We sell small household appliances and want a robot vacuum cleaner that also mops, for flats and houses with hard floors and short carpet.
It should map rooms with a laser turret. It is a middle-priced product, so cost matters, but not above reliability.

1. Volume: 50,000 a year.
2. Size: at most 370 mm across the body (soft parts may reach further). It must pass under furniture 110 mm off the floor.
3. Mass: at most 3.6 kg empty.
4. Suction 5,000 Pa, about 60 W in all from a 14.4 V battery. It runs at least 40 minutes at that power and recharges within 6 hours.
5. It holds at least 200 ml of dust and 150 ml of water, and carries 0.35 kg of both together.
6. It cleans a path at least 130 mm wide, and sweeps up to the skirting on one side.
7. It travels at 0.25 m/s or more, crosses door sills 15 mm high, and stops before stairs.
8. It notices a touch of 5 N on its front.
9. If it runs under a low sofa at full speed, its highest point takes a sideways knock of 170 N.
10. It uses our existing dock: 19 V, 1 A, with an infrared beacon. Two sprung contacts, 84 mm apart, press up on the underside about 50 mm behind the nose.
11. The owner empties, fills, changes filters and clears hair from every brush without tools. The dust comes out with one hand.
12. The housing round the battery meets UL 94 V-0. The laser is class 1 to IEC 60825-1.

We have moulding, press and assembly shops and a toolroom. Our suppliers cover machining, casting, sheet metal, springs, fasteners, rubber, textiles, foam, electronics, motors and batteries.

# The design

**1. What the brief asks of the machine**

Loaded, the robot weighs 3.2 + 0.35 = 3.55 kg, or 34.8 N. If the drive wheels carried it all, each would bear 17.4 N. With a friction of 0.8 on a 35 mm tyre radius, a tyre slips at 17.4 × 0.8 × 0.035 = 0.49 N m. I want the motor to reach that, so that the floor and not the drive sets the limit.

The other cases are a 170 N knock on the turret, a 15 mm sill, hair in every bearing, and water close to electronics.

**2. Who gets the room inside a 330 mm circle**

The wheels stand 225 mm apart, 5 mm behind the centre, so the robot turns almost on the spot. The main roller lies just behind their axles and throws dirt straight back into a bin at the rear. Battery, fan and main board go in front, away from the water, and a caster carries the nose.

- *Fan beside the bin.* This shortens the air path. But the fan, 62 mm across with a nozzle at its side, takes 31.6 cm² × 4.25 cm = 134 ml out of about 407 ml. That leaves 273 ml, and the brief needs 350. The fan goes front left, and a flat duct over the roller bay brings it the filtered air. The duct costs some suction.
- *Bin lifted out from above.* The duct lies over the bin, so it would need a break in the duct and a hatch in the deck. A drawer at the rear leaves both closed.

**3. The turret sets the height**

The roller bay's roof ends at 53.4 mm, the scanner's bearing housing starts at 56, the beam runs at 87, and the cap ends at 100.

A motor under the turret's axis would save a belt. It is 12.3 mm long and finds 2.6 mm of room, because the power coils fill the bearing. The robot would grow to 109.7 mm before any mounting plate, against a limit of 110. So the motor stands 50 mm to the side and turns the head through a round belt, 6:1, at 330 rpm.

The cap is fixed, so furniture never touches the spinning head. Four posts carry it, about 3 mm wide and 3.2 mm deep at the brim, with 10.4 mm free. If they share the knock evenly, each takes 42.5 N: 42.5 × 5.2 / 5 = 44 MPa. PC-ABS yields near 55 MPa, so the margin is thin. Thicker posts would hide more of the laser's view.

**4. Wheels that stay on the floor**

Each wheel, motor and gear train forms one arm. It swings on a 4 mm pin 67 mm ahead of the axle and drops 29 mm. A spring stretched by 37 mm at about 0.4 N/mm pulls with 15 N. Its lever is 48 mm against the tyre's 67, so it presses the tyre down with about 11 N, and with less as the arm drops.

The 365 motor gives about 0.02 N m per ampere and is limited to 0.8 A. Through 60:1 at some 70% efficiency that is 0.67 N m. I count on 0.6, still enough to slip the tyre. At 82 rpm the robot runs at 0.3 m/s.

Two gear stages would need wheels of about 93 teeth. At module 0.7 that is 66 mm across, 2 mm off the floor before any casing. Three stages (4, 4 and 3.75) fit. Acetal runs against nylon throughout, which wears less than like on like.

The gear cases are glass-filled nylon, for stiff gear centres. The wheel bearing sits within 0.5 mm of the tyre's middle plane, so the floor's load hardly bends the axle.

**5. A roller that floats without leaking**

The roller is 40 mm across, with blades 145 mm long. Its carrier pivots 60 mm ahead of it and lifts 5 degrees, or 5 mm, on carpet.

The motor lies 38.3 mm from the roller. One gear pair of 6.75:1 would need a wheel of 33 mm radius on an axis 20 mm above the floor. A toothed belt (16 to 36) and one gear pair (14 to 42) give the same ratio inside the case.

A slack silicone bellows joins the moving throat to a fixed frame, so nothing rubs as the carrier floats. A foam gasket seals the frame to the bin.

**6. Suction, dust and water**

A 50 mm impeller at 36,000 rpm has a tip speed of 94 m/s. Half of ρu² is 5.3 kPa, so a bought 40 W blower can reach 5,000 Pa, before any losses. Its exhaust passes a foam before the left grille.

The dust room is 63.7 cm² × 4.25 cm, less 51 ml for the filter: 220 ml. The tank round it has room for about 187 ml. The mop's two rear clips come up through the floor of the latch's dry pocket, 15 mm from the centreline. At 24 mm their slots would open into the tank and leak, and a pocket wide enough to hold them there would cost about 12 ml. A pump meters the water. Five weirs at one height share it across the mop.

**7. Edges, sills and stairs**

The side brush reaches 166 mm from the centreline, and the bumper touches a wall at 165. In a corner it sweeps 30 mm past the rim.

The belly is 10 mm up and the bumper's foot 18.5, so a 15 mm sill meets a 30-degree ramp. The roller guard and the mop have ramps too. The side brush's hub, 2.8 mm off the floor, is a 30-degree cone 35 mm across, since a plain drum would meet the sill with a steep wall. Its rim stands in a recess of the belly, so that no edge gets in above it if the robot meets the sill within 30 degrees of square. At the front right the rim reaches 5 mm out under the nose's ramp, with a gap of up to 2.7 mm above it, and a sill met more aslant on that side catches there. The sleeves round the bristles reach out below the cone, but they are soft.

The front cliff sensors look 25 mm ahead of the caster's contact. Stopping from 0.3 m/s in that length takes 0.09 / 0.05 = 1.8 m/s², or 6.4 N at the tyres. The delay of sensors and controller isn't in this sum, and each millisecond of it uses up 0.3 mm.

**8. A bumper that feels lightly and stops hard**

Two sprung arms hold the bumper out, and each works a microswitch. Each spring gives 1.9 N at 29 mm from its pivot, and the bumper meets the arm at 48. Together that is 2.3 N, and about 3 N after the full 4 mm. Tabs then meet bosses of the shell, so a collision bypasses the arms.

**9. Power and dock**

Four 18650 cells hold 14.4 V × 3.2 Ah = 46 Wh, or 46 minutes at 60 W. The charger gives 0.8 A: four hours, plus the taper. Two nickel-plated brass pads, 84 mm apart, meet the dock. Leads to the wheels, the carrier and the bumper have slack. The plugs at the main board are keyed.

**10. How it is made**

- At 50,000 a year a 40-second shot fills 560 press hours, so one cavity serves even the chassis. Housings are injection moulded, with draft and cored screw bosses.
- Chassis and battery door: PC-ABS V0. Other shells: PC-ABS. Bin, tank top and lid: smoke-coloured PC.
- Tyres and roller blades: TPU moulded over their cores.
- Axles and caster stem: cold headed, since turning would waste steel and time.
- Gaskets and foams: die cut. Turret disc and charging pads: stamped.
- Tank and duct: welded ultrasonically on a 0.4 mm ridge.
- The U-shaped panel is PC on a PC-ABS shell, and the two shrink differently. Its pins stand in slots that point at their common middle. So do the top panel's: round holes would leave them 0.115 mm of play a side, and a lot with unusual shrinkage might not go in.
- Bought: motors, blower, pump, rangefinder, sensors, battery, bearings, belts and filter media.

**11. Order of assembly and service**

1. Build wheel modules, carrier, roller, scanner, bumper and bin on the bench.
2. Fit sensors, pads, speaker, caster, bumper switches and arms to the chassis.
3. Screw down the wheel modules and the side brush motor.
4. From below, fit carrier, battery and door, and feed their leads up. Fit the throat from behind.
5. Fit fan, foam, duct and main board, then scanner and cap.
6. Slide in the bin, lower the bumper, plug in the keys and close the shell with six screws from below.
7. Fit bumper strip, keypad and panels.
8. From below, fit roller, guard, side brush and mop.

In service, a thumb and a finger pinch the bin out. Two finger latches free the roller guard, and four screws open the battery door.

**12. Check against the brief**

- Volume: met by the processes chosen. Cost: not costed, which must be done before tooling. Reliability: not shown; motors, gears and switches need a life test.
- Size: met, 331 mm across and 100 mm high. Mass: met, 3.2 kg.
- Suction: the blower is rated at 5,000 Pa; suction at the floor is to be tested. Measured with the inlet sealed, as is usual, only leaks take it below that; the blower's rating must rise by their measured loss, which may cost run time. Power: fan, roller and side brush are rated at 53.5 W together, which leaves 6.5 W for all else; the total is to be measured. Run time: 46 minutes with a new battery at its rated capacity, but what it gives at 4.2 A is to be tested; missed once it has lost 13% of its capacity. The pack needs cells of higher capacity, unless the buyer says that 40 minutes applies to a new battery only. Charging: about 5 hours, to be tested.
- Dust: met, 220 ml. Water: met, 187 ml. Payload: to be tested. A full bin pulls the weight back off the caster, and the mop then takes some of it; how much must be worked out from the centre of mass.
- Path: met, 145 mm. Skirting: not shown. On the right the bristles pass the bumper by under 1 mm, and only while the bumper touches the wall, and they bend back as they sweep. The bundles must be longer.
- Speed: met, 0.3 m/s. Stairs: to be tested, above all on wet floors; the delay has to be measured first.
- Sills: missed on paper, and to be tested. At a friction of 0.8 a tyre climbs a square edge of only about 8 mm; above that it relies on tread and momentum. The tyres need a deeper tread that hooks over a 15 mm edge; the tread's depth is to be found by trial, and it may rumble on hard floors. A sill met more than 30 degrees aslant on the right still catches the rim of the side brush's hub, so the software must turn the robot square to a sill before it crosses.
- Touch: met at about 3 N on the front. The turret has no switch of its own; whether the wheel encoders show a knock there is to be tested.
- 170 N knock: to be tested, at about 44 MPa without the notch effect of the corner at the brim. If a post cracks, all four must be made deeper.
- Dock: met on position and voltage. Four receivers look for the beacon; whether they read its signal is to be tried on the dock itself.
- No tools: met for bin, filters, mop and roller; missed for the side brush, which one screw holds. Its hub must snap onto the spindle instead, and a trial must show that carpet doesn't pull it off. One hand: missed. One hand pulls the bin out, but opening its lid takes the other. The lid's catch must move to where the thumb of the hand that holds the bin can press it, and a spring must push the lid open, because its foam seal grips harder than its weight pulls.
- V-0: met only if the grade's UL listing covers 2.6 mm, the battery bay's wall. Class 1: rests on the module's certificate to IEC 60825-1. Both papers are still to be had from the suppliers.

The model below doesn't show the changes that this list still calls for, and it can't go to tooling until tyres, brush hub, bristle bundles and lid catch are redrawn.

One more point stays open. The mop doesn't float, so it presses unevenly on a wavy floor. If a trial shows streaks, its plate needs a sprung mount.

design.py (build123d, millimetres) builds the pieces and their assembly, and ends with product, the parts list, where each made piece names the folder of its shop programs. Its other words: bodies: what moves as one, the first standing still; joins: how the copies of a body hold; joints: a tree, each at 0 in the pose drawn; stops: copies that meet at the end of a range; couples: gears, screws, belts and cables; followers: pushed along until they touch; rolls: how it runs on the floor; springs: their two ends; cables: drawn only; order: each copy with the way it comes from, and how far; show: about six seconds of the product at work; along: threaded on before the wire is fixed; slings: cloth or cord fast to two bodies; bends: pressed aside as the other moves; limbs: a latch, tab or flap that bends as part of its piece; yearly: how many are made in a year; spec: the ratings, loads, sizes and flows of such a product; drives: what moves each axis; tools: tool points with their payload. Part 1 of 4:

FILE: design.py
"""Robot vacuum and mop with a laser turret. x is to the right, y toward the bumper, z up from the floor."""

import math

from build123d import *


DRAFT, STEEP = 0.6, 1.2  # degrees on tall and on short moulded walls
SLOPE = math.tan(math.radians(DRAFT))
WALL, THIN = 2.5, 1.8  # walls of the large and of the small mouldings
SIDES = (1, -1)  # right, left
FAR = 200  # beyond the robot
LARGE, SMALL, TINY = 2.9, 2.2, 1.9  # thread-forming screws
BOSS = {LARGE: 6.2, SMALL: 4.6, TINY: 4}
PILOT = {LARGE: 2.4, SMALL: 1.85, TINY: 1.6}
CLEAR = {LARGE: 3.3, SMALL: 2.6}
LONG = {LARGE: 8, SMALL: 6.5, TINY: 12}
GRIP, PIN_GRIP = 0.06, 0.03  # interference of a steel part pressed into a moulding, and of a dowel in a stiff one

# Body
CORE_R, REAR_R, BUMPER_R, BAND_R, PANEL_R = 152, 162.5, 164.5, 166.3, 149.5
BUMPER_END, REAR_END = -0.3, -7.8  # where the two slanted faces of each gap leave the core
END_BLEND = 3.5  # where the rear rim runs down into each gap
BAND_END, BAND_Z = 18, (24, 34)
HEIGHT, TOP = 100, 80.2
BELLY = 10  # floor clearance
FLOOR_T, FRONT_WALL, BAY_WALL = 3, 3.3, 2.6  # the chassis carries all the rest
FLOOR = BELLY + FLOOR_T
SILL = 21  # the chassis's widest line
RAMP, NOSE, NOSE_R = 30, (0, -12), 150  # degrees on all that meets a door sill; centre and foot of the nose's ramp
RISE = math.tan(math.radians(RAMP))
RIDGE, RIDGE_H = 0.8, 0.4  # the ridge that melts in an ultrasonic weld; a lid is drawn on it, and sinks so far when welded
DECK, DECK_TOP = 76.4, 78.4
WALL_TOP = 74
NICK_X, NICK = 61, 1.6  # the rim stands back over the bin
U_R, U_BEVEL, U_TOP = 65, 5, 81.4
KEY_Y, KEY_L, KEY_W, KEY_X = 92.5, 43, 19, 12
KEY_AXIS, KEY_PIN, KEY_GAP, KEY_TRAVEL = 79.6, 0.7, 0.05, 0.35  # the pad rocks on two trunnions; each switch makes at 0.25
TURRET = (0, 5)
CAP_R, CAP_DISC, COLLAR_R, SPOKE = 34, 65, 38.8, 2.7
CAP_BRIM, CAP_DISC_T, POST_R = 92, 0.5, 30.3  # POST_R: the posts' inner edge under the lid
SHELL_SCREWS = [(s * x, y) for x, y in ((94, 109), (135, -56), (97, -112)) for s in SIDES]
SHELL_SEAT = 64
RIB_T = 2.2
RIBS = [(0, 85, 0, 97, 32), (20, 31.5, 20, 41, 50), (50, 31.5, 50, 41, 50), (-46, 36, -46, 44.5, 27), (-80, 67.5, -69.5, 67.5, 20), (-94, 71.5, -94, 104, 50), (-109, 71.5, -109, 96, 50), (-55, 108, -20.5, 108, 30),
        (20.5, 108, 52, 108, 30), (99.5, -55.6, 147.6, -55.6, 56), (91.8, -99, 121, -99, 56)]  # from, to, top
PANEL_PINS = [(s * x, y) for x, y in ((105, 84), (66, -112)) for s in SIDES]
U_PINS = [(s * 48, y) for y in (120, -22) for s in SIDES]
PIN_HOLE, PIN_SLOT = 3.2, 4.2  # width and length of the deck's slots for the panels' pins
GRILLE_Y, GRILLE_Z, GRILLE_SLOT, GRILLE_PITCH, GRILLE_COUNT = -64, 33, (6, 2.6), (8, 4.4), (7, 8)  # exhaust slots

# Bumper
BUMPER_TRAVEL, BUMPER_FOOT = 4, 20.5
TAB_W, TAB_PLAY = 21, 0.25  # the tabs that guide it, and their play a side round the shell's bosses
BUMPER_LIP, BUMPER_CROWN = WALL_TOP + 0.1, 78.5
STRIP_R, STRIP_ANGLES, STRIP_BOSS_TOP = 160.3, range(30, 151, 24), 29  # lower strip's screws
WINDOW_X, WINDOW_Z = 55, (44, 62)
EYE, EYE_SIZE = (31, 53), (22, 9)  # y and z of the wall sensor, and its hole
FEELER, FEELER_Z, FEELER_L = (31, 139), 37, 47.2  # bumper arms
FEELER_SPRING_X, FEELER_SPRING_L = 60, 18
BUMP_SWITCH = (46.9, 129.65)

# Drive wheels, as (y, z) and x on the right side
AXLE, WHEEL_MOTOR, PIVOT, PEG, SPRING_PEG = (-5, 35), (45, 45), (62, 19), (56, 67), (52, 67)
TYRE_R, RIM_R, TYRE_X, TYRE_W, TREADS = 35, 31.5, 104, 17, 24
DROP = 24  # degrees that the arm swings down
STAGES = [(0.5, 12, 48), (0.6, 12, 48), (0.7, 12, 45)]  # module, pinion, wheel: 60 to 1
SHIFT = 0.3
GEAR_LIFT, FIRST_STEP, SECOND_STEP = 0.4, 4.4, 5.6  # from the case's floor to a gear, and to each cluster's step
CASE_X, CASE_IN, CASE_OUT, COVER_X = 121.8, 124, 134.5, 136.5
CASE_SCREWS = [(0.5, 58.6), (-19.7, 22.7), (24.9, 24.6)]
WHEEL_BEARING_X, GEAR_PIN_X = 110.5, 122.3
PIVOT_TUBE_X, PIVOT_CORES_X, PIVOT_BORE, PIVOT_PIN_L = (99.3, 124.7), 112, 4 - PIN_GRIP, 50
EYE_X, EYE_R, EYE_BORE = (125, 127.2), 4.3, 4.2  # the dust cover's outer eye for the pivot pin; the inner one hangs from its wall
PILOT_X, PILOT_W, PILOT_DEPTH = 130, 8, 4  # the tab that locates its rear wall
WELL = [(100, -45), (142.3, -45), (142.3, 68.8), (80, 68.8), (80, 19.6), (100, 19.6)]
WELL_ROOF, WELL_WALL = 72, 2.3
WELL_FEET = [(112, -49.3), (84, 72.9), (121, 72.9)]
WELL_NOTCH, CLIFF_WAY = (38, 56, 63), 54  # the leads' way: from y, to y, up to z; y of the notch in the floor wall
SPRING_X, ANCHOR_Y, PEG_D = 128.5, -37, 4.4
LIFT_SWITCH_X = 110

# Caster
CASTER, TRAIL, CASTER_R, CASTER_W = (0, 120), 8, 11, 13
CASTER_WELL_R, CASTER_ROOF, CASTER_SOCKET, CASTER_CROWN = 21.5, 31, 43, 24.7
SHIELD_FOOT, RUNNER_HEEL = 11.5, (-3, 3)  # the shield ends above the nose's ramp; the cheeks run down from it at 22 degrees

# Main roller and its carrier, as (y, z)
ROLLER, ROLLER_MOTOR, CARRIER_PIVOT = (-37, 20), (0.5, 28), (23, 15.7)
ROLLER_R, ROLLER_CORE_R, ROLLER_X = 20, 11, 74.3
HOOD_R, HOOD_X, HOOD_FOOT, POCKET_X = 21.5, (-76, 82), 7, 93
FLOAT, SINK = 5, 1.1  # degrees that the carrier lifts, and sinks into a dip
ARM_X = (-20, 57)  # outer faces of the carrier's arms
PLATE_X, DRIVE_X = (-77.5, -80), -93
BELT_PITCH, BELT_W, BELT_TEETH, PULLEYS, BELT_X = 2, 6, 52, (16, 36), -88.6
ROLLER_STAGE = (0.6, 14, 42)  # with the belt, 6.75 to 1
GEAR_BOSS = 1  # the sealed bearing stands so far into the drive case
DRIVE_SCREWS = [(-8.4, 43.4), (-52.8, 20), (-14, 10.2)]
THROAT_X, THROAT_Z, SPIGOT_T, SPIGOT_L = 40, (22, 38), 1.5, 2
MOUTH_Y, FRAME_Y = -62.8, (-66.5, -70.1)  # the end of the carrier's spigot; the end of the frame's spigot, and its back
FOLD, FOLD_T, CUFF_T, CUFF_GRIP = 8, 0.6, 1, 0.25  # the bellows: how far its fold stands out from the throat, its walls, and how far its cuffs are stretched
NOTCH_X, SEAL_W, SEAL_T = 50, 6, 3  # the bay's opening, and the gasket that the bin squeezes by a third
GUARD_BARS, GUARD_CATCHES, GUARD_LATCHES = (-25, 25), (-62, 66), (-6, 43)  # x of the bars, the rear clips and the finger latches
GUARD_NOSE, KEEPER_Y, KEEPER_T, DOOR_EDGE = (-12.4, -2.5), -7, 3, 0  # y of the guard's ramp, of the bar that its latches catch, and of the battery door's edge
ROLLER_SHIFT = 5.5  # it slides so far off its square
END_CAP_X, END_CAP_W, ROLLER_PIN_X = (76, 87), 16.4, 68
BAY_X, BAY_Y, BAY_FRONT, BAY_ROOF = 97.2, (-66, 16.8), 29, 51

# Side brush
BRUSH, BRUSH_R, BRUSH_ANGLE = (100, 83), 66, -8
BRUSH_Z, BRUSH_MOTOR, BRUSH_EARS = 6, (75.5, 98.5), [(117, 85), (60, 107)]
HUB_FOOT, HUB_RECESS = (5, BRUSH_Z - 3.2), 1.2  # radius and height at which the hub's cone starts; depth of the belly's recess for its rim
HUB_R = HUB_FOOT[0] + (BELLY - HUB_FOOT[1]) / RISE  # the cone ends level with the belly

# Scanner, about the turret's axis
BASE_Z, SCAN_BEARING_Z, TABLE_Z, SCAN_BELT_Z = 63, 61, 70.8, 73.2
SCAN_MOTOR_X, SCAN_MOTOR_Z, SCAN_PULLEYS, CORD = 50, 68.6, (30, 5), 1.5
BASE_SCREWS = [(-20, -34), (20, -34), (-36, 10), (36, 19)]
CAP_FOOT, CAP_SCREW_R, CAP_RING_R = 75.3, 41.3, 44
HOOD_SCREW_R, LENS_X, BEAM_Z, FINDER_EARS, FINDER_Z = 21, 12, 87, [(-9, -10), (9, -10)], 77
CHOPPER_R, CHOPPER_TEETH, INDEX_CUT = 28.2, 15, 7  # one tooth is 7 degrees narrower, and marks straight ahead

# Fan and duct
FAN, FAN_R, FAN_MOTOR_R, FAN_Z, FAN_NOSE = (-46, 68), 33, 18, (16, 38, 60), 34
DUCT_Z, DUCT_TOP, DUCT_WALL, DUCT_GASKET_T = 63, 74.2, 2, 4.5
DUCT_EARS = [(-85, 8), (-85, -55), (20, -56)]
NOZZLE_X, NOZZLE_Y = (FAN[0] - FAN_R, FAN[0] - 11), FAN[1] - FAN_NOSE
BAFFLE_T, BAFFLE_TOP = 2.8, DECK - 0.3  # walls that lead the exhaust over the roller bay to the left grille
FOAM_X, FOAM_Y, FOAM_T = -116, (-99, -55.6), 6  # the exhaust foam's outer face, and the walls that it stands between

# Bin, tank and mop
BIN_X, BIN_Y, BIN_FOOT, BIN_TOP, LINTEL = 89, -72, FLOOR + 0.1, 58, 63
BIN_FLOOR, BIN_WALL, BIN_PLAY, PUMP_H = BIN_FOOT + 2.4, 2.4, 0.45, 26
DUST_X, DUST_Y, DUST_R, DUST_WALL = 61, -130, 28, 3
FLAP_SEAT_Y, FLAP_Z, FLAP_T = -75.8, 39.5, 0.5
HINGE, HINGE_D = (BIN_Y + 1, BIN_TOP + 1), 3.2  # ahead of the wall, so that the lid folds flat against it
LUG_X, LUG_FOOT = (DUST_X + 1.6, DUST_X + 5.6), 55.4
FILTER_X, FILTER_Y, FILTER_Z, FILTER_SEAL = 42, (-119, -83), 43.2, 3
SKIRT, SKIRT_T, LID_SEAL = 1.7, 1.3, 3  # the lid's skirt stands so far inside the dust wall, and carries a foam ring
CATCH_Y, CATCH_Z, CATCH_W = -142.9, 49, 6  # where the lid's clip catches under the tank top's keeper
LATCH_Y, LATCH_Z, LATCH_SPRING_Y, LATCH_TRAVEL = -155.9, 37, -145.2, 3.5
LATCH_X, LATCH_FRONT, LATCH_RAMP, HOOK_X = 18, -141, 4, (12.2, 16)  # the latch's pocket and its two hooks
THUMB_X, BAR_Z, FINGER_Y = 12, 27, -151  # the thumb's window; a finger hooks under the bar below it
PUMP, FILLER, FILLER_D, CONTACT_Y, CONTACT_Z = (76.5, -96), (-74, -122), 12, (-94, -82), 49
TANK_WALL_Y, TANK_WALL = (-105, -87), 2.4  # the dry corners end here, right and left
GROMMET, TUBE_D = 5, 2.5
MOP_R, MOP_Y, MOP_Z, MOP_CLIPS = 158, -72.5, 3, [(77, -83, 6), (15, -146, 5.4)]  # clips: x, y, width; the rear pair stands in the latch's dry pocket
MOP_PEG, MOP_PEG_D = (71, -83), 4.6
MOP_RIM, SKID_Z, CLOTH_Y = 9.8, 1.2, -88  # its nose slopes from the rim down to a skid ahead of the cloth
WEIRS, WEIR_H, TROUGH = range(-70, 71, 35), 2.5, (159, 9)

# Battery, boards and sensors
BATTERY, BATTERY_SIZE, BATTERY_ROOF = (30, 63), (71.5, 38, 38), 52.7
BATTERY_PLUG, POLES, ROLLER_LEAD = (48, 49.5), (-3.96, 0, 3.96), (-29, 6)
PLUG_HOLE = (17, 9.4)  # the battery lead's plug passes through it
DOOR_SCREWS = [(-35, 35), (71, 28), (-13, 89), (40, 89)]
BOARD_Z, BOARD_T = 60.5, 1.6
BOARD_OUTLINE = [(-8, 53), (70, 53), (70, 122), (62, 130), (-56, 130), (-56, 98), (-8, 98)]
BOARD_SCREWS = [(-3, 58), (63, 58), (-28, 104), (50, 101)]
SOCKETS = {  # x, y of the mouth, and the way it faces
    "battery": (10, 53, 270), "roller": (21, 53, 270), "scanner": (33, 53, 270), "right wheel": (49.5, 53, 270), "left wheel": (-8, 73, 180), "left cliff": (-8, 88, 180), "fan": (-56, 115.5, 180),
    "pump": (70, 68, 0), "speaker": (70, 75.5, 0), "right cliff": (70, 83.5, 0), "wall": (70, 92, 0), "side brush": (70, 113, 0), "keys": (0, 113, 270),
    "front left cliff": (-50, 130, 90), "left bumper": (-41, 130, 90), "dock": (-20, 130, 90), "receivers": (0, 130, 90), "right bumper": (44, 130, 90), "front right cliff": (54, 130, 90),
}
KEY_BOARD_Z, KEY_BOARD, KEY_SCREW_X, TACT_H = 68.3, (56, 18), 24, 4.3
SIDE_CLIFF, FRONT_CLIFF, CLIFF_LIFT = (141, 19.5), (145, 71), 7  # radius and angle; the front pair stands over the ramp, 25 ahead of the caster
PAD, PAD_T, PAD_TAB = (42, 115), 0.4, 9
SPEAKER, SPEAKER_D = (116, -74), 28
SWITCH_T, SWITCH_PITCH, SWITCH_HINGE = 5.8, 6.5, (-5.4, 5.3)


def polar(r, angle, at=(0, 0)):
    return at[0] + r * math.cos(math.radians(angle)), at[1] + r * math.sin(math.radians(angle))


def bearing_to(a, b):
    return math.degrees(math.atan2(b[1] - a[1], b[0] - a[0]))


def swung(point, about, angle):
    return polar(math.dist(point, about), bearing_to(about, point) + angle, about)


def elbow(a, to_a, b, to_b):
    """The point at those distances from a and b, left of the way from a to b."""
    d = math.dist(a, b)
    return polar(to_a, bearing_to(a, b) + math.degrees(math.acos((to_a**2 + d**2 - to_b**2) / (2 * to_a * d))), a)


def meshed(at, teeth, other_at, other_teeth, other_angle):
    """The angle at which a gear's teeth stand in the gaps of another."""
    line = bearing_to(other_at, at)
    return line + 180 + 180 / teeth - (other_angle - line) * other_teeth / teeth


def both(points):
    return [(s * x, y) for x, y in points for s in SIDES]


def shifted(points, by):
    return [(x + by[0], y + by[1]) for x, y in points]


def belt_span():
    """Distance between the two toothed pulleys that the belt's length gives."""
    r1, r2 = (n * BELT_PITCH / (2 * math.pi) for n in PULLEYS)
    span = BELT_TEETH * BELT_PITCH / 4
    for _ in range(20):
        a = math.asin((r1 - r2) / span)
        span = (BELT_TEETH * BELT_PITCH - r1 * (math.pi + 2 * a) - r2 * (math.pi - 2 * a)) / (2 * math.cos(a))
    return span


CENTRES = [m * (pinion + wheel) / 2 for m, pinion, wheel in STAGES]
FIRST = polar(CENTRES[0], bearing_to(WHEEL_MOTOR, AXLE), WHEEL_MOTOR)
SECOND = elbow(AXLE, CENTRES[2], FIRST, CENTRES[1])
SECOND_ANGLE = meshed(SECOND, STAGES[2][1], AXLE, STAGES[2][2], 0)
FIRST_ANGLE = meshed(FIRST, STAGES[1][1], SECOND, STAGES[1][2], SECOND_ANGLE)
PINION_ANGLE = meshed(WHEEL_MOTOR, STAGES[0][1], FIRST, STAGES[0][2], FIRST_ANGLE)
MOTOR_ANGLE = bearing_to(AXLE, WHEEL_MOTOR) + 90
WHEEL_MOTOR_SCREWS = [polar(s * 8, MOTOR_ANGLE, WHEEL_MOTOR) for s in SIDES]
PEG_DOWN = swung(PEG, PIVOT, DROP)
LIFT_SWITCH_Y = PEG_DOWN[0] - PEG_D / 2 - 6.1
LIFT_SCREW, BUMP_SCREW = shifted([(LIFT_SWITCH_X, LIFT_SWITCH_Y), BUMP_SWITCH], (SWITCH_PITCH / 2, 0))
WHEEL_SPRING_L = SPRING_PEG[0] - ANCHOR_Y - PEG_D - 0.2
IDLER = elbow(ROLLER, ROLLER_STAGE[0] * sum(ROLLER_STAGE[1:]) / 2, ROLLER_MOTOR, belt_span())
ROLLER_MOTOR_SCREWS = [polar(s * 8, 0, ROLLER_MOTOR) for s in SIDES]
STRIP_SCREWS = [polar(STRIP_R, a) for a in STRIP_ANGLES]
CAP_SCREWS = [polar(CAP_SCREW_R, a) for a in range(45, 360, 90)]
HOOD_SCREWS = [polar(HOOD_SCREW_R, a) for a in range(90, 360, 120)]
SCAN_MOTOR_SCREWS = [(SCAN_MOTOR_X, s * 8.5) for s in SIDES]
KEY_SCREWS = both([(KEY_SCREW_X, KEY_Y)])
HOOK_ROOM = 3.6  # from a spring's middle to the screw head that keeps its hook on
SIDE = Plane.YZ  # sketches in (y, z), heights along x
FRONT = Plane((0, 0, 0), x_dir=(-1, 0, 0), z_dir=(0, 1, 0))  # sketches in (-x, z), heights along y


# Sketches


def rect(x0, x1, y0, y1, r=0):
    with BuildSketch() as sketch:
        with Locations(((x0 + x1) / 2, (y0 + y1) / 2)):
            RectangleRounded(abs(x1 - x0), abs(y1 - y0), r) if r else Rectangle(abs(x1 - x0), abs(y1 - y0))
    return sketch.sketch


def disc(d, *centres):
    with BuildSketch() as sketch:
        with Locations(*centres or [(0, 0)]):
            Circle(d / 2)
    return sketch.sketch


def ring(outer, inner, *centres):
    return disc(outer, *centres) - disc(inner, *centres)


def pill(length, width, at=(0, 0), angle=0):
    with BuildSketch() as sketch:
        with Locations(at):
            SlotOverall(length, width, rotation=angle)
    return sketch.sketch


def hexagon(flats):
    with BuildSketch() as sketch:
        RegularPolygon(flats / 2, 6, major_radius=False)
    return sketch.sketch


def outline(points):
    """A closed outline through the points; a pair of points is an arc through the first to the second."""
    edges, last = [], points[0]
    for point in [*points[1:], points[0]]:
        if isinstance(point[0], tuple):
            edges.append(Edge.make_three_point_arc(last, *point))
            last = point[1]
        elif math.dist(last, point) > 1e-6:
            edges.append(Edge.make_line(last, point))
            last = point
    face = Face(Wire(edges))
    return Sketch([face if face.normal_at().Z > 0 else -face])


def rounded(sketch, r, where=lambda corner: True):
    return Sketch([face.fillet_2d(r, [v for v in face.vertices() if where(v)]) for face in sketch.faces()])


def hull(*circles):
    """The outline stretched round circles (x, y, r), listed anticlockwise."""
    normals = [bearing_to(a, b) - math.degrees(math.acos((a[2] - b[2]) / math.dist(a[:2], b[:2]))) for a, b in zip(circles, circles[1:] + circles[:1])]
    points = []
    for k, (x, y, r) in enumerate(circles):
        start, sweep = normals[k - 1], (normals[k] - normals[k - 1]) % 360
        points += [polar(r, start, (x, y)), (polar(r, start + sweep / 2, (x, y)), polar(r, start + sweep, (x, y)))]
    return outline(points)


def inset(sketch, by):
    """The outline drawn in by a wall's thickness."""
    return Sketch([Face(face.outer_wire().offset_2d(-by, kind=Kind.INTERSECTION)) for face in sketch.faces()]) if by else sketch


def gear(module, teeth, shift):
    """Involute teeth of 20 degrees with the backlash of moulded gears; one tooth points along +x."""
    pressure, pitch = math.radians(20), module * teeth / 2
    base, tip, root = pitch * math.cos(pressure), pitch + module * (1 + shift), pitch - module * (1.25 - shift)
    involute = lambda a: math.tan(a) - a
    half = lambda r: math.degrees((math.pi / 2 + 2 * shift * math.tan(pressure) - 0.09) / teeth + involute(pressure) - involute(math.acos(min(base / r, 1))))
    start = max(base, root)
    middle, points = (start + tip) / 2, []
    for k in range(teeth):
        at = lambda r, side: polar(r, 360 * k / teeth + side * half(r))
        points += [at(root, -1), at(start, -1), (at(middle, -1), at(tip, -1)), at(tip, 1), (at(middle, 1), at(start, 1)), at(root, 1)]
    return outline(points)


def pulley(teeth, first=0):
    """Grooves for a round-tooth belt of 2 mm pitch, the first at that angle."""
    r, points = teeth * BELT_PITCH / (2 * math.pi) - 0.26, []
    half = math.degrees(0.68 / r)
    for k in range(teeth):
        a = first + 360 * k / teeth
        points += [polar(r, a - half), (polar(r - 0.76, a), polar(r, a + half))]
    return outline(points)


# Features


def prism(sketch, z0, z1, draft=DRAFT, plane=Plane.XY):
    """The sketch, true to size at z0, drawn in by the draft on its way to z1."""
    base, way, solids = plane.offset(z0), plane.z_dir * (z1 - z0), []
    for face in sketch.faces():
        solid = Solid.extrude(base.location * face, way)
        walls = [f for f in solid.faces() if abs(f.normal_at().dot(plane.z_dir)) < 0.5]
        solids.append(solid.draft(walls, Plane(base.origin, z_dir=way), draft) if draft else solid)
    return Part(solids)


def turned(profile, at=(0, 0), plane=Plane.XY):
    """The profile (r, z) revolved about the plane's normal."""
    face = Plane.XZ.location * outline(profile).face()
    return Part([plane.location * Pos(*at) * Solid.revolve(face, 360, Axis.Z)])


def pad(sketch, z0, z1, draft=DRAFT, plane=Plane.XY):
    add(prism(sketch, z0, z1, draft, plane))


def pocket(sketch, z0, z1, draft=DRAFT, plane=Plane.XY):
    add(prism(sketch, z0, z1, draft, plane), mode=Mode.SUBTRACT)


def remove(*solids):
    add(list(solids), mode=Mode.SUBTRACT)


def studs(points, d, root, tip, plane=Plane.XY, draft=DRAFT):
    """Round posts or bosses, d across at the tip."""
    pad(disc(d, *points), tip, root, -draft, plane)


def bores(points, d, mouth, end, plane=Plane.XY, lead=0.3, draft=0):
    """Cored holes with a lead-in at the mouth."""
    way, taper = math.copysign(lead, end - mouth), abs(end - mouth) * math.tan(math.radians(draft))
    remove(*[turned([(0, mouth), (d / 2 + lead, mouth), (d / 2, mouth + way), (d / 2 - taper, end), (0, end)], at, plane) for at in points])


def radial_slots(points, d, length, mouth, end, lead=0.3):
    """Cored slots with a lead-in. All point at the pattern's middle, so a piece that shrinks more or less goes in and stays centred."""
    middle = [sum(values) / len(points) for values in zip(*points)]
    for at in points:
        angle = bearing_to(middle, at)
        pocket(pill(length, d, at, angle), mouth, end, 0)
        pocket(pill(length + 2 * lead, d + 2 * lead, at, angle), mouth, mouth + math.copysign(lead, end - mouth), 45)


def seat(at, d, mouth, end, plane=Plane.XY, land=2.5):
    """A drafted bore that ends in a straight land, which grips a bearing or shaft."""
    way = math.copysign(1, end - mouth)
    r = d / 2 + (abs(end - mouth) - land) * math.tan(math.radians(STEEP))
    remove(turned([(0, mouth), (r + 0.3, mouth), (r, mouth + 0.3 * way), (d / 2, end - land * way), (d / 2, end), (0, end)], at, plane))


def pilots(points, size, mouth, end, plane=Plane.XY):
    """Cored holes in which screws form their thread."""
    bores(points, PILOT[size], mouth, end, plane, draft=DRAFT)


def bosses(points, size, root, tip, depth=None, plane=Plane.XY):
    """Bosses for thread-forming screws, cored down to the wall."""
    studs(points, BOSS[size], root, tip, plane)
    pilots(points, size, tip, tip + math.copysign(depth or abs(root - tip), root - tip), plane)


def switch_seats(screws, pins, root, middle):
    """A microswitch stands on a screw boss and on a post with a locating pin."""
    way = math.copysign(1, middle - root)
    face = middle - way * SWITCH_T / 2
    bosses(screws, TINY, root, face, 7.5)
    studs(pins, 3.6, root, face)
    pad(disc(1.9, *pins), face, face + 3 * way, 0)


def holes(points, d, z0, z1, plane=Plane.XY):
    pocket(disc(d, *points), z0, z1, 0, plane)


def weld_ridge(line, tip):
    """line gives the seam's outline, drawn in by a distance."""
    return prism(line(-RIDGE / 2), tip - RIDGE_H, tip, 35) - prism(line(RIDGE / 2), tip - RIDGE_H, tip, -35)


def left_hand(part):
    with BuildPart() as left:
        add(part.mirror(Plane.YZ))
    return left.part


# Chassis, shell and panels


def behind(end):
    """All that lies behind the slanted faces which leave the core at y = end."""
    return outline([(-CORE_R, end), (-FAR, end + CORE_R - FAR), (-FAR, -FAR), (FAR, -FAR), (FAR, end + CORE_R - FAR), (CORE_R, end)])


def rear_outline():
    return rounded(disc(2 * REAR_R) & behind(REAR_END), 6, lambda v: abs(v.X) > CORE_R + 1)


def bay_outline(grow=0):
    return rect(-BAY_X - grow, BAY_X + grow, BAY_Y[0] - grow, BAY_Y[1] + grow, 2 + grow) + rect(ARM_X[0] - 0.5 - grow, ARM_X[1] + 0.5 + grow, 0, BAY_FRONT + grow, 1 + grow)


def battery_outline(grow):
    (x, y), (length, width, _) = BATTERY, BATTERY_SIZE
    return rect(x - length / 2 - grow, x + length / 2 + grow, y - width / 2 - grow, y + width / 2 + grow, 1.5 + grow)


def door_outline(grow=0):
    return inset(rounded(outline([(-42, 10), (76.5, 10), (76.5, 95), (-19, 95), (-19, 41), (-42, 41)]), 5), -grow)


def cliff_places(r, angle, lift=0):
    return [Location((*polar(r, a), lift), (0, 0, a - 90)) for a in (angle, 180 - angle)]


BAY_TOP, BATTERY_TOP = BAY_ROOF + 2.4, BATTERY_ROOF + BAY_WALL


def bin_way():
    return prism(rect(-BIN_X - BIN_PLAY, BIN_X + BIN_PLAY, -FAR, -100), FLOOR, LINTEL, -DRAFT)


def throat_notch():
    return prism(rect(-NOTCH_X, NOTCH_X, BAY_Y[0] - 5, BAY_Y[0] + 2), BELLY, BAY_ROOF)


def under_nose(lift=0):
    """All that lies below the nose's ramp, or below a face so far over it."""
    run = 20
    cone = turned([(NOSE_R - 1 / RISE, BELLY + lift - 1), (NOSE_R + run, BELLY + lift - 1), (NOSE_R + run, BELLY + lift + run * RISE)], NOSE)
    return cone & prism(rect(-FAR, FAR, 0, FAR), 0, HEIGHT, 0)


def chassis_tub():
    rim, rise = CORE_R + 0.3, (WALL_TOP - SILL) * SLOPE
    with BuildPart() as tub:
        # Tub, with a ramp all round
        add(turned([(0, BELLY), (146.5, BELLY), (rim - 0.2, 16.4), (rim, SILL), (0, SILL)]))
        add(turned([(0, BELLY), (154, BELLY), (REAR_R + 1, 19.4), (REAR_R + 1, SILL), (0, SILL)]) & prism(rear_outline(), SILL, BELLY - 1))
        remove(turned([(0, FLOOR), (145.2, FLOOR), (rim - FRONT_WALL - 0.1, 16.8), (rim - FRONT_WALL, SILL), (0, SILL)]) - under_nose(FLOOR_T))
        remove(turned([(0, FLOOR), (152.8, FLOOR), (REAR_R - WALL - 0.1, 19.4), (REAR_R - WALL, SILL), (0, SILL)]) & prism(behind(REAR_END - 3.2), SILL + 1, BELLY))
        # Front wall, slotted for the bumper's arms and leads, with three ledges over the bumper strip
        add(turned([(rim - FRONT_WALL, SILL), (rim, SILL), (rim - rise, WALL_TOP), (rim - FRONT_WALL + rise, WALL_TOP)]) & prism(rect(-FAR, FAR, REAR_END - 3, FAR), SILL, WALL_TOP))
        pocket(rect(47, 73, 110, FAR) + rect(-47, -73, 110, FAR), FEELER_Z - 4, WALL_TOP, -DRAFT)
        pocket(rect(-6, 6, 140, FAR) + rect(120, FAR, 76, 84), 56, WALL_TOP, -DRAFT)
        pad(ring(315.2, 2 * rim - 2) & Sketch([Rot(0, 0, a) * rect(140, FAR, -11, 11).face() for a in (42, 90, 138)]), SILL, SILL + THIN, 0)
        # Rear wall inside the shell's skirt, low under the exhaust grilles
        skirt = REAR_R - WALL - 0.3
        rear_wall = turned([(skirt - 2.5, 15.5), (skirt + 0.8, 19), (skirt + 0.8, SILL), (skirt, SILL), (skirt - 0.45, LINTEL), (skirt - 2, LINTEL)])
        add(rear_wall & prism(behind(REAR_END - 4), 15, LINTEL) - prism(rect(-FAR, FAR, -FAR, GRILLE_Y + 5), GRILLE_Z - 3, LINTEL, -DRAFT))
        remove(bin_way())
    return tub.part


def chassis_bays():
    with BuildPart() as bays:
        # Door seat, roller bay, battery bay and caster well, all open from below
        pad(door_outline(3.2), BELLY, FLOOR + WALL, 0)
        pad(bay_outline(BAY_WALL), BELLY, BAY_TOP)
        pad(rect(ARM_X[0] - 8.3, ARM_X[1] + 8.3, BAY_Y[1], CARRIER_PIVOT[0] + 4.8), FLOOR, CARRIER_PIVOT[1] + 4.8)
        pad(battery_outline(1 + BAY_WALL), FLOOR, BATTERY_TOP)
        pad(disc(2 * (CASTER_WELL_R + WALL), CASTER), BELLY, CASTER_ROOF + WALL)
        studs([CASTER], 8.2, CASTER_ROOF, CASTER_SOCKET)
        bosses(BOARD_SCREWS[:2], LARGE, BATTERY_TOP - 0.2, BOARD_Z, 7)
        bosses(shifted(BASE_SCREWS, TURRET), LARGE, BAY_TOP, BASE_Z)
        bosses(DUCT_EARS, LARGE, BAY_TOP, DUCT_Z)
        studs(DOOR_SCREWS, BOSS[LARGE], FLOOR + 1, 22)
    return bays.part


def chassis_walls():
    over_ramp = turned([(0, FLOOR), (154, FLOOR), (REAR_R, SILL), (REAR_R, TOP), (0, TOP)])
    with BuildPart() as walls:
        # Wheel wells: a low wall with two notches that locate the dust cover, and bosses for its screws
        low_wall = (outline(WELL) + rect(99, 101, -45, 19) + rect(80, 100, 18, 20) - inset(outline(WELL), WELL_WALL) - rect(70, 90, CLIFF_WAY - 1.5, CLIFF_WAY + 1.5)) & disc(2 * CORE_R - 5.6)
        well = prism(low_wall, SILL, FLOOR - 0.5, -DRAFT) - prism(rect(70, 90, PIVOT[0] - EYE_R - 0.2, PIVOT[0] + EYE_R + 0.1), SILL, FLOOR + 1)
        well -= prism(rect(PILOT_X - PILOT_W / 2 - 0.2, PILOT_X + PILOT_W / 2 + 0.2, WELL[0][1] - 2, WELL[0][1] + 5), SILL, SILL - PILOT_DEPTH - 0.5)
        add([well, well.mirror(Plane.YZ)])
        bosses(both(WELL_FEET) + BRUSH_EARS, LARGE, FLOOR, SILL)
        # Side walls of the bin bay, notched for the pump's contacts
        rails = (rect(BIN_X + BIN_PLAY, BIN_X + 3, -FAR, BAY_Y[0] - 1) + rect(-BIN_X - BIN_PLAY, -BIN_X - 3, -FAR, BAY_Y[0] - 1)) & disc(2 * REAR_R - 6)
        add(prism(rails, FLOOR, BIN_TOP) & over_ramp)
        pocket(rect(BIN_X, BIN_X + 4, *CONTACT_Y), CONTACT_Z, BIN_TOP, -DRAFT)
        # Tubes for the shell's screws, and posts for the main board
        studs(SHELL_SCREWS, 9.4, FLOOR + 1, SHELL_SEAT)
        studs(SHELL_SCREWS, 10.4, FLOOR - 1, FLOOR + 1)
        pad(Sketch([Rot(0, 0, bearing_to((0, 0), at)) * rect(math.hypot(*at), CORE_R - 1.5, -4.3, 4.3).face() for at in SHELL_SCREWS[:2]]), 16, SHELL_SEAT)
        pad(Sketch([rect(math.copysign(BIN_X + 2, x), x, y - 4.3, y + 4.3).face() for x, y in SHELL_SCREWS[4:]]), FLOOR, BIN_TOP)
        studs(BOARD_SCREWS[2:], BOSS[LARGE], FLOOR, BOARD_Z)
        # Seats of the front cliff sensors, the fan's cup and the speaker, and floor ribs
        pad(Sketch([place * rect(-10.5, 10.5, -5, 4.5).face() for place in cliff_places(*FRONT_CLIFF)]), FLOOR + CLIFF_LIFT, BELLY + 1, -DRAFT)
        pad(ring(2 * FAN_MOTOR_R + 10, 2 * FAN_MOTOR_R + 5.6, FAN), FLOOR, 28)
        pad(ring(SPEAKER_D + 3.6, SPEAKER_D + 0.2, SPEAKER), FLOOR, FLOOR + 3, 0)
        pad(ring(SPEAKER_D + 1, SPEAKER_D - 4, SPEAKER), FLOOR, FLOOR + 1, 0)
        add([prism(rect(x0 - RIB_T / 2, x1 + RIB_T / 2, y0 - RIB_T / 2, y1 + RIB_T / 2), FLOOR, top) & over_ramp for x0, y0, x1, y1, top in RIBS])
    return walls.part


def baffle(x0, y0, x1, y1, foot, top):
    half = BAFFLE_T / 2
    return prism(rect(x0 - half, x1 + half, y0 - half, y1 + half), foot, top)


def chassis_baffles():
    """The exhaust's way: the duct's floor and the deck cover it, and the left dust cover is its outer wall."""
    wall_y, bay_y, rail_x, side_x = NOZZLE_Y + BAFFLE_T / 2, BAY_Y[0], -BIN_X - BIN_PLAY - BAFFLE_T / 2, FOAM_X + 9.6
    under_skirt = turned([(154, FLOOR), (FAR, FLOOR), (FAR, SILL), (REAR_R, SILL)])
    with BuildPart() as baffles:
        # Round the fan's nozzle, and along the bay's roof
        add([baffle(NOZZLE_X[0] + 0.8, wall_y, FAN[0], wall_y, FLOOR, DUCT_Z), baffle(FAN[0], BAY_Y[1] + 2, FAN[0], wall_y, FLOOR, DUCT_Z)])
        pocket(rect(NOZZLE_X[0] - 2, NOZZLE_X[1] + 0.3, NOZZLE_Y - 1, NOZZLE_Y + 4), FAN_Z[1] - 0.5, DUCT_Z, -DRAFT)
        add([baffle(FAN[0], bay_y, FAN[0], BAY_Y[1] + 2, BAY_TOP - 0.2, DUCT_Z), baffle(rail_x, bay_y, FAN[0], bay_y, BAY_TOP - 0.2, DUCT_Z)])
        add(baffle(rail_x, bay_y, NOZZLE_X[0] - 2.2, bay_y, BAY_TOP - 0.2, BAFFLE_TOP))
        # The foam's chamber, with two ribs that back it
        add([baffle(rail_x, -122, rail_x, bay_y - 2, FLOOR, BAFFLE_TOP), baffle(side_x, FOAM_Y[1], side_x, WELL[0][1] - 1.7, FLOOR, BAFFLE_TOP)])
        add([baffle(FOAM_X - 1.4, FOAM_Y[0], rail_x, FOAM_Y[0], FLOOR - 1, BAFFLE_TOP), baffle(-129.6, FOAM_Y[1], side_x, FOAM_Y[1], FLOOR, BAFFLE_TOP)])
        add(baffle(-147.4, FOAM_Y[1], -139.6, FOAM_Y[1], FLOOR, LINTEL) - under_skirt)
        add([baffle(FOAM_X - BAFFLE_T / 2, y, FOAM_X - BAFFLE_T / 2, y + 3, FLOOR, BAFFLE_TOP) for y in (FOAM_Y[0], FOAM_Y[1] - 3)])
    return baffles.part


def chassis_bumper_seats():
    """Pivots, spring seats and switch posts of the bumper arms."""
    with BuildPart() as seats:
        seat_y, arm_foot = FEELER[1] - 1.5 - FEELER_SPRING_L, FEELER_Z - 3.1
        for side in SIDES:
            x, y = side * FEELER[0], FEELER[1]
            pad(rect(x - 4.4, x + 4.4, y - 0.9, y + 0.9) + rect(x - 0.9, x + 0.9, y - 4.4, y + 4.4), FLOOR, arm_foot)
            x = side * FEELER_SPRING_X
            pad(rect(x - 4.5, x + 4.5, seat_y - 2, seat_y + 4) - rect(x - 2.5, x + 2.5, seat_y + 0.25, seat_y + 5), FLOOR, FEELER_Z + 4)
            pad(rect(x - 3, x + 3, seat_y + 2, seat_y + 3.8), FLOOR, FEELER_Z - 2.6)
        bosses(both([FEELER]), SMALL, FLOOR, FEELER_Z + 3.1, 14)
        switch_seats(both([BUMP_SCREW]), both(shifted([BUMP_SCREW], (-SWITCH_PITCH, 0))), FLOOR, FEELER_Z)
    return seats.part


def make_chassis():
    with BuildPart() as chassis:
        add([chassis_tub(), chassis_bays(), chassis_walls(), chassis_baffles(), chassis_bumper_seats()])
        remove(
            under_nose(),
            prism(bay_outline(), BELLY, BAY_ROOF),
            prism(battery_outline(1), BELLY, BATTERY_ROOF),
            prism(door_outline(0.3), BELLY, FLOOR, 0),
            prism(disc(2 * CASTER_WELL_R, CASTER), BELLY, CASTER_ROOF),
            throat_notch(),
            prism(rect(7 - BIN_X, BIN_X - 7, -FAR, BAY_Y[0] - BAY_WALL), BELLY, FLOOR, 0),  # between the ledges that carry the bin
            prism(hull((*CARRIER_PIVOT, 2.65), (CARRIER_PIVOT[0], BELLY, 2.75)), ARM_X[0] - 6.3, ARM_X[1] + 6.3, 0, SIDE),  # for the carrier's pegs
            prism(rect(102.3, 140, -42.7, 31, 2) + rect(-102.3, -140, -42.7, 31, 2), BELLY, FLOOR, 0),  # for the wheels
            prism(disc(2 * HUB_R + 1.6, BRUSH), BELLY, BELLY + HUB_RECESS, 0),  # for the rim of the side brush's hub
            prism(Sketch([place * rect(-8.3, 8.3, -2.9, 2.9).face() for place in cliff_places(*FRONT_CLIFF)]), BELLY + CLIFF_LIFT, BELLY, -DRAFT),
            prism(disc(5.9, *SHELL_SCREWS), SHELL_SEAT - 2, BELLY, -DRAFT),
            prism(disc(3, *BOARD_SCREWS[2:]), BOARD_Z - 8, BELLY, -DRAFT),
        )
        pilots(BOARD_SCREWS[2:], LARGE, BOARD_Z, BOARD_Z - 8)
        pilots(DOOR_SCREWS, LARGE, FLOOR, 20.4)
        bores([CASTER], 4.2, CASTER_ROOF, CASTER_SOCKET)
        holes(SHELL_SCREWS, CLEAR[LARGE], SHELL_SEAT - 2, SHELL_SEAT)
        pocket(Pos(*BATTERY_PLUG) * rect(-PLUG_HOLE[0] / 2, PLUG_HOLE[0] / 2, -PLUG_HOLE[1] / 2, PLUG_HOLE[1] / 2) + disc(9, ROLLER_LEAD), BAY_ROOF, BATTERY_TOP, 0)
        # Openings in the floor: side brush, speaker, cliff sensors, and the charging pads' tabs
        sound = disc(3, SPEAKER, *[polar(r, 360 * k / n, SPEAKER) for r, n in ((4.8, 6), (9.6, 12)) for k in range(n)])
        side_windows, front_windows = ([place * rect(-7.1, 7.1, -2.6, 2.6).face() for place in cliff_places(*cliff)] for cliff in (SIDE_CLIFF, FRONT_CLIFF))
        slits = [rect(x + s * (PAD_TAB - 0.3), x + s * (PAD_TAB + 1), y - 2.7, y + 2.7).face() for x, y in both([PAD]) for s in SIDES]
        pocket(disc(14.4, BRUSH) + sound + side_windows + slits, BELLY, FLOOR, 0)
        pocket(Sketch(front_windows), BELLY + CLIFF_LIFT, FLOOR + CLIFF_LIFT, 0)
    return chassis.part


def make_battery_door():
    with BuildPart() as door:
        pad(door_outline() + rect(0.5 - BAY_X, BAY_X - 0.5, DOOR_EDGE, BAY_Y[1] - 0.4, 2), BELLY, FLOOR, 0)
        pocket(rect(-8, 66, 46, 80, 3), BELLY, BELLY + 0.3, 0)  # recess for the rating label
        remove(*[turned([(0, BELLY), (2.9, BELLY), (CLEAR[LARGE] / 2, BELLY + 1.25), (CLEAR[LARGE] / 2, FLOOR), (0, FLOOR)], at) for at in DOOR_SCREWS])
    return door.part


def shell_room():
    """What the upper shell's skirt encloses."""
    plan = (disc(2 * (REAR_R - WALL)) & behind(REAR_END - 3.2)) - (rect(-NICK_X - WALL, NICK_X + WALL, -FAR, -100) - disc(2 * (REAR_R - WALL - NICK)))
    dome = turned([(0, SILL), (REAR_R, SILL), (REAR_R, 66), (160, 72.2), ((158.9, 75.2), (156, DECK)), (0, DECK)])
    return (prism(plan, SILL, TOP) & dome) + prism(disc(2 * CORE_R + 1.4), SILL, DECK)


def bin_mouth():
    return prism(rect(-BIN_X - 0.9, BIN_X + 0.9, -FAR, -100, 2), SILL, LINTEL)


def make_upper_shell():
    recess = PANEL_R + 0.3
    with BuildPart() as ends:
        pad(behind(REAR_END), SILL, TOP)
        fillet(ends.edges().group_by(Axis.Z)[-1], END_BLEND)
    with BuildPart() as shell:
        # Rear skirt, its rim rounded over at the outside and at both ends, and the deck
        plan = rear_outline() - (rect(-NICK_X, NICK_X, -FAR, -100) - disc(2 * (REAR_R - NICK)))
        crown = turned([(CORE_R - 1, SILL), (REAR_R + 1, SILL), (REAR_R + 1, 66), (162.3, 72.5), ((160.3, 78), (155.5, TOP)), (153.2, TOP), (CORE_R - 1, TOP - 1)])
        add(prism(plan, SILL, TOP + 1) & crown & ends.part)
        remove(shell_room())
        add(turned([(0, DECK), (CORE_R + 0.2, DECK), (CORE_R, TOP - 0.6), (CORE_R - 0.6, TOP), (recess, TOP), (recess, DECK_TOP), (0, DECK_TOP)]))
        remove(bin_mouth())
        # Exhaust grilles, laid like brickwork
        (columns, rows), (wide, high) = GRILLE_COUNT, GRILLE_SLOT
        slots = [(GRILLE_Y - (c + r % 2 / 2) * GRILLE_PITCH[0], GRILLE_Z + r * GRILLE_PITCH[1]) for r in range(rows) for c in range(columns - r % 2)]
        pocket(Sketch([Pos(*at) * rect(-wide / 2, wide / 2, -high / 2, high / 2).face() for at in slots]), -FAR, FAR, 0, SIDE)
        bosses(SHELL_SCREWS, LARGE, DECK, SHELL_SEAT)
        bosses(KEY_SCREWS, SMALL, DECK, KEY_BOARD_Z + BOARD_T)
        ribs = [rect(x - 0.7, x + 0.7, y0, y1) for x, y0, y1 in ((0, 106, 145), (0, 54, 79), (36, 54, 140), (-36, 96, 140), (62, -135, -20), (62, 30, 130), (90, -120, 14))]
        ribs += [rect(x0, x1, y - 0.7, y + 0.7) for x0, x1, y in ((10, 130, -50), (54, 125, -90), (-62, 62, -135), (-60, 76, 112), (0, 76, 66))]
        pad(ribs[0] + ribs[1:], DECK, DECK - 3, 0)
        pad(rect(-144, -101, -44.2, -42.8) + rect(-102.4, -101, -44.2, 22) + rect(-102.4, -80.5, 20.6, 22), DECK, WELL_ROOF + 2.2, 0)  # shuts the exhaust's way over the left dust cover
        holes([TURRET], 2 * CAP_RING_R + 0.6, DECK, DECK_TOP)
        pocket(pill(KEY_L - 3, KEY_W - 3, (0, KEY_Y)), DECK, DECK_TOP, 0)
        radial_slots(PANEL_PINS, PIN_HOLE, PIN_SLOT, DECK_TOP, DECK)
        radial_slots(U_PINS, PIN_HOLE, PIN_SLOT, DECK_TOP, DECK)
    return shell.part


def u_outline(r):
    return outline([(r, FAR), (-r, FAR), (-r, TURRET[1]), ((0, TURRET[1] - r), (r, TURRET[1]))])


def make_top_panel():
    with BuildPart() as panel:
        add(turned([(0, DECK_TOP), (PANEL_R, DECK_TOP), (PANEL_R, TOP - 0.3), (PANEL_R - 0.3, TOP), (0, TOP)]))
        pocket(u_outline(U_R + 0.15), DECK_TOP, TOP, 0)
        pad(disc(3, *PANEL_PINS), DECK_TOP, DECK + 0.2, 3)
    return panel.part


def make_u_panel():
    section = [(U_R, DECK_TOP), (U_R, TOP), (U_R - U_BEVEL, U_TOP)]
    with BuildPart() as panel:
        add(turned([(0, DECK_TOP), *section, (0, U_TOP)], TURRET) & prism(rect(-FAR, FAR, -FAR, TURRET[1]), 0, HEIGHT, 0))
        pad(outline(section + [(-x, z) for x, z in section[::-1]]), TURRET[1], FAR, 0, FRONT)
        add(turned([(0, DECK), (PANEL_R, DECK), (PANEL_R, TOP + 0.4), (PANEL_R - 1.2, U_TOP + 0.4), (0, U_TOP + 0.4)]), mode=Mode.INTERSECT)
        bores([TURRET], 2 * COLLAR_R + 0.5, U_TOP, DECK_TOP)
        holes([TURRET], 2 * CAP_RING_R + 1, DECK_TOP, DECK_TOP + 0.9)  # room for the cap's screws
        pocket(pill(KEY_L + 0.6, KEY_W + 0.6, (0, KEY_Y)), DECK_TOP, U_TOP, 0)
        pocket(rect(-1.3, 1.3, KEY_Y - KEY_W / 2 - 2.7, KEY_Y + KEY_W / 2 + 2.7), DECK_TOP, KEY_AXIS + KEY_PIN + 0.15, 0)  # for the trunnions
        pad(disc(3, *U_PINS), DECK_TOP, DECK + 0.2, 3)
    return panel.part


def make_keypad():
    top, r = U_TOP + 0.7, KEY_AXIS - DECK_TOP
    trunnion = outline([(-r, KEY_AXIS), ((0, DECK_TOP), (r, KEY_AXIS)), (KEY_PIN, KEY_AXIS), ((0, KEY_AXIS + KEY_PIN), (-KEY_PIN, KEY_AXIS))])
    with BuildPart() as keypad:
        pad(pill(KEY_L, KEY_W), KEY_AXIS, top)
        fillet(keypad.edges().group_by(Axis.Z)[-1], 1.2)
        pocket(pill(KEY_L - 3.2, KEY_W - 3.2), KEY_AXIS, top - 1.6)
        for side in SIDES:
            pad(trunnion, side * (KEY_W / 2 - 1.4), side * (KEY_W / 2 + 2.5), 0, FRONT)
        studs(both([(KEY_X, 0)]), 2.6, top - 1.6, KEY_BOARD_Z + BOARD_T + TACT_H + KEY_GAP)
    return keypad.part


def make_turret_cap():
    brim, inner = CAP_BRIM, CAP_R - 2
    with BuildPart() as cap:
        add(turned([(0, HEIGHT - 2.5), (inner - 1, HEIGHT - 2.5), (inner - 0.1, HEIGHT - 3.4), (inner, brim), (CAP_R, brim), (CAP_R - 0.1, HEIGHT - 1), ((CAP_R - 0.35, HEIGHT - 0.3), (CAP_R - 1, HEIGHT)),
                    (CAP_DISC / 2 + 0.1, HEIGHT), (CAP_DISC / 2 + 0.1, HEIGHT - CAP_DISC_T), (0, HEIGHT - CAP_DISC_T)]))
        add(turned([(COLLAR_R - 1.35, CAP_FOOT), (CAP_RING_R, CAP_FOOT), (CAP_RING_R, CAP_FOOT + THIN), (COLLAR_R, CAP_FOOT + THIN), (COLLAR_R - 0.1, U_TOP), (COLLAR_R - 0.4, U_TOP + 0.2), (COLLAR_R - 1.5, U_TOP + 0.2)]))
        # Four posts, raked out to the collar; they run up the inside of the lid as ribs
        legs = turned([(inner + 0.2, CAP_FOOT), (COLLAR_R - 1, CAP_FOOT), (COLLAR_R - 1, U_TOP), (COLLAR_R - 1.5, U_TOP + 0.2), (CAP_R, brim), (inner + 1, brim), (inner + 1, HEIGHT - 2), (POST_R, HEIGHT - 2)])
        cross = rect(-FAR, FAR, -SPOKE / 2, SPOKE / 2) + rect(-SPOKE / 2, SPOKE / 2, -FAR, FAR)
        add(legs & prism(cross, CAP_FOOT, HEIGHT, -DRAFT))
        holes(CAP_SCREWS, CLEAR[SMALL], CAP_FOOT, CAP_FOOT + THIN)
    return cap.part

def make_turret_disc():
    with BuildPart() as plate:
        pad(disc(CAP_DISC), 0, CAP_DISC_T, 0)
    return plate.part


# Bumper


def bumper_cone(grow, z0=BELLY, z1=TOP):
    """A drum that lies so far outside the bumper's drafted face."""
    return prism(disc(2 * (BUMPER_R + grow - (z0 - BUMPER_FOOT) * SLOPE)), z0, z1)


def bumper_zone():
    """All that lies ahead of the bumper's slanted, blunted ends."""
    tip = BUMPER_R - 2.6
    half = [(CORE_R - 10, BUMPER_END + 10), (tip, BUMPER_END + CORE_R - tip), (FAR, BUMPER_END + CORE_R - tip + 1.3 * (FAR - tip)), (FAR, FAR)]
    return rounded(outline(half + [(-x, y) for x, y in half[::-1]]), 1.5, lambda v: v.Y < 0)


def window_outline(grow=0):
    return rect(-WINDOW_X - grow, WINDOW_X + grow, WINDOW_Z[0] - grow, WINDOW_Z[1] + grow, 5 + grow)


def make_bumper():
    inner, lean = BUMPER_R - WALL, (72 - BUMPER_FOOT) * SLOPE
    with BuildPart() as bumper:
        # Wall, crown, and the lip that slides under the deck
        add(turned([(inner, BUMPER_FOOT), (BUMPER_R, BUMPER_FOOT), (BUMPER_R - lean, 72), (163.6, 74.4), (160.6, 78), ((159.9, 78.4), (159.1, BUMPER_CROWN)), (158, BUMPER_CROWN), (156.4, DECK - 0.3),
                    (CORE_R - 1, DECK - 0.3), (CORE_R - 1, BUMPER_LIP), (inner - lean - 2, BUMPER_LIP), (inner - lean, 72)]))
        add(prism(bumper_zone(), BUMPER_FOOT, TOP), mode=Mode.INTERSECT)
        # Tabs round two of the shell's bosses: a slot's point centres the bumper, and its flanks let it yield to either side
        r = BOSS[LARGE] / 2 + (DECK - SHELL_SEAT) * SLOPE + TAB_PLAY
        for x, y in SHELL_SCREWS[:2]:
            far = y + BUMPER_TRAVEL - TAB_PLAY
            pad(pill(50, TAB_W, (x, y + 17), 90) & disc(2 * CORE_R), BUMPER_LIP, DECK - 0.3, 0)
            pocket(hull((x, y + TAB_PLAY, r), (x + 3, far, r), (x - 3, far, r)), BUMPER_LIP, DECK, 0)
        bosses(STRIP_SCREWS, SMALL, STRIP_BOSS_TOP, BUMPER_FOOT, 6.5)
        pocket(window_outline(), 140, FAR, 0, FRONT)
        pocket(pill(*EYE_SIZE, EYE, 90), 150, FAR, 0, SIDE)
    return bumper.part


def make_bumper_strip():
    foot = BUMPER_FOOT - 2
    with BuildPart() as strip:
        add(turned([(156.6, foot), (BUMPER_R - 1.2, foot), (BUMPER_R, foot + 1.2), (BUMPER_R, BUMPER_FOOT), (156.6, BUMPER_FOOT)]))
        add(prism(bumper_zone(), foot, BUMPER_FOOT, 0), mode=Mode.INTERSECT)
        holes(STRIP_SCREWS, CLEAR[SMALL], foot, BUMPER_FOOT)
    return strip.part


def make_bumper_band():
    low, high = BAND_Z
    with BuildPart() as band:
        add(turned([(BUMPER_R - 1, low), (BAND_R - 0.6, low), (BAND_R, low + 0.8), (BAND_R, high - 0.8), (BAND_R - 0.6, high), (BUMPER_R - 1, high)]))
        remove(bumper_cone(0))
        pocket(rect(-FAR, FAR, -FAR, BAND_END), low, high, 0)
    return band.part


def make_bumper_window():
    with BuildPart() as window:
        add(prism(window_outline(-0.15), 140, FAR, 0, FRONT) & bumper_cone(0))
        add(prism(window_outline(2.5), 140, FAR, 0, FRONT) & bumper_cone(-WALL))
        remove(bumper_cone(-WALL - 1.2))
    return window.part


def make_bumper_arm():
    plan = hull((0, 0, 4.2), (8, 0, 1.5)) + rect(0, FEELER_L, -1.5, 1.5) + disc(4.6, (FEELER_L + 0.2, 0))
    with BuildPart() as arm:
        add([prism(plan - disc(BOSS[SMALL] + 0.35), 0, z) for z in (3, -3)])
        pad(disc(3.6, (FEELER[0] - FEELER_SPRING_X, 0)), 0, -4.5, 3, FRONT)  # peg for the spring
    return arm.part


def coil(outer, wire, length):
    with BuildPart() as spring:
        pad(ring(outer, outer - 2 * wire), 0, length, 0)
    return spring.part


BUMPER_SPRING, WHEEL_SPRING, LATCH_SPRING = (5, 0.4, FEELER_SPRING_L), (7, 0.8, WHEEL_SPRING_L), (6, 0.6, LATCH_Z - BIN_FLOOR)  # outside, wire, fitted length


def make_bumper_spring():
    return coil(*BUMPER_SPRING)


# Wheel modules


def case_outline(grow=0):
    """The room that the three gear stages take."""
    tips = [m * (wheel / 2 + 1 - SHIFT) + 0.6 + grow for m, _, wheel in STAGES]
    upper, lower = WHEEL_MOTOR_SCREWS
    return hull((*AXLE, tips[2]), (*lower, 2.9 + grow), (*WHEEL_MOTOR, 5.2 + grow), (*upper, 2.9 + grow), (*SECOND, tips[1]))


def case_face():
    return case_outline(THIN) + disc(BOSS[SMALL] + 0.2, *CASE_SCREWS)


def gear_case_moulding():
    link = lambda less: hull((*PIVOT, 4 - less), (*WHEEL_MOTOR, 15.8 - less))
    with BuildPart() as case:
        plate = case_outline(THIN + 0.2) + disc(BOSS[SMALL] + 0.6, *CASE_SCREWS) + disc(49, AXLE) + link(0) + hull((*PEG, 3.8), (*SPRING_PEG, 3.8), (*WHEEL_MOTOR, 14.5))
        pad(plate, CASE_X, CASE_IN, 0, SIDE)
        add(prism(case_face(), CASE_OUT, CASE_IN, -1, SIDE) - prism(case_outline(), CASE_IN, CASE_OUT, -DRAFT, SIDE))
        pilots(CASE_SCREWS, SMALL, CASE_OUT, CASE_IN + 2, SIDE)
        # Pivot tube, tied to the motor's seat by a rim
        studs([PIVOT], 7, CASE_X, PIVOT_TUBE_X[0], SIDE, 1)
        studs([PIVOT], 7.4, CASE_IN, PIVOT_TUBE_X[1], SIDE)
        pad((link(0) - link(1.6)) & rect(38, FAR, 0, 52), CASE_X, CASE_X - 7, STEEP, SIDE)
        for mouth in PIVOT_TUBE_X:
            seat(PIVOT, 2.9, mouth, PIVOT_CORES_X, SIDE)
        # Pegs: one trips the lift switch and meets the stop, the other takes the spring
        studs([PEG], PEG_D - 0.2, CASE_X, LIFT_SWITCH_X + 2, SIDE, 1)
        studs([SPRING_PEG], PEG_D, CASE_IN, SPRING_X + HOOK_ROOM, SIDE)
        pilots([SPRING_PEG], SMALL, SPRING_X + HOOK_ROOM, CASE_X, SIDE)
        # Bearing boss, and the lip that runs inside the wheel
        shoulder = WHEEL_BEARING_X + 5
        studs([AXLE], 17, CASE_X, WHEEL_BEARING_X, SIDE, STEEP)
        pad(ring(49, 46, AXLE), CASE_X, CASE_X - 5.5, STEEP, SIDE)
        seat(AXLE, 13 - GRIP, WHEEL_BEARING_X, shoulder, SIDE)
        pocket(disc(11.2, AXLE), shoulder, CASE_IN, -STEEP, SIDE)
        bores([FIRST, SECOND], 2.5 - PIN_GRIP, CASE_IN, GEAR_PIN_X, SIDE, 0.2)
        holes([FIRST, SECOND], 1.5, CASE_X, CASE_IN, SIDE)
        bores([WHEEL_MOTOR], 10.1, CASE_X, CASE_IN, SIDE)
        holes(WHEEL_MOTOR_SCREWS, 2.8, CASE_X, CASE_IN, SIDE)
    return case.part


def make_right_gear_case():
    with BuildPart() as case:
        add(gear_case_moulding())
        bores([PIVOT], PIVOT_BORE, *PIVOT_TUBE_X[::-1], SIDE)  # reamed
    return case.part


def make_left_gear_case():
    return left_hand(make_right_gear_case())


def make_right_gear_cover():
    with BuildPart() as cover:
        pad(case_face(), CASE_OUT, COVER_X, 0, SIDE)
        studs([AXLE], 11.5, COVER_X, COVER_X + 2.3, SIDE)
        studs([FIRST, SECOND], 5.5, COVER_X, COVER_X + 1.5, SIDE)
        bores([AXLE], 8 - GRIP, CASE_OUT, CASE_OUT + 3, SIDE)
        holes([AXLE], 6.4, CASE_OUT, COVER_X + 3, SIDE)
        bores([FIRST, SECOND], 2.5 - PIN_GRIP, CASE_OUT, COVER_X, SIDE)
        holes(CASE_SCREWS, CLEAR[SMALL], CASE_OUT, COVER_X, SIDE)
    return cover.part
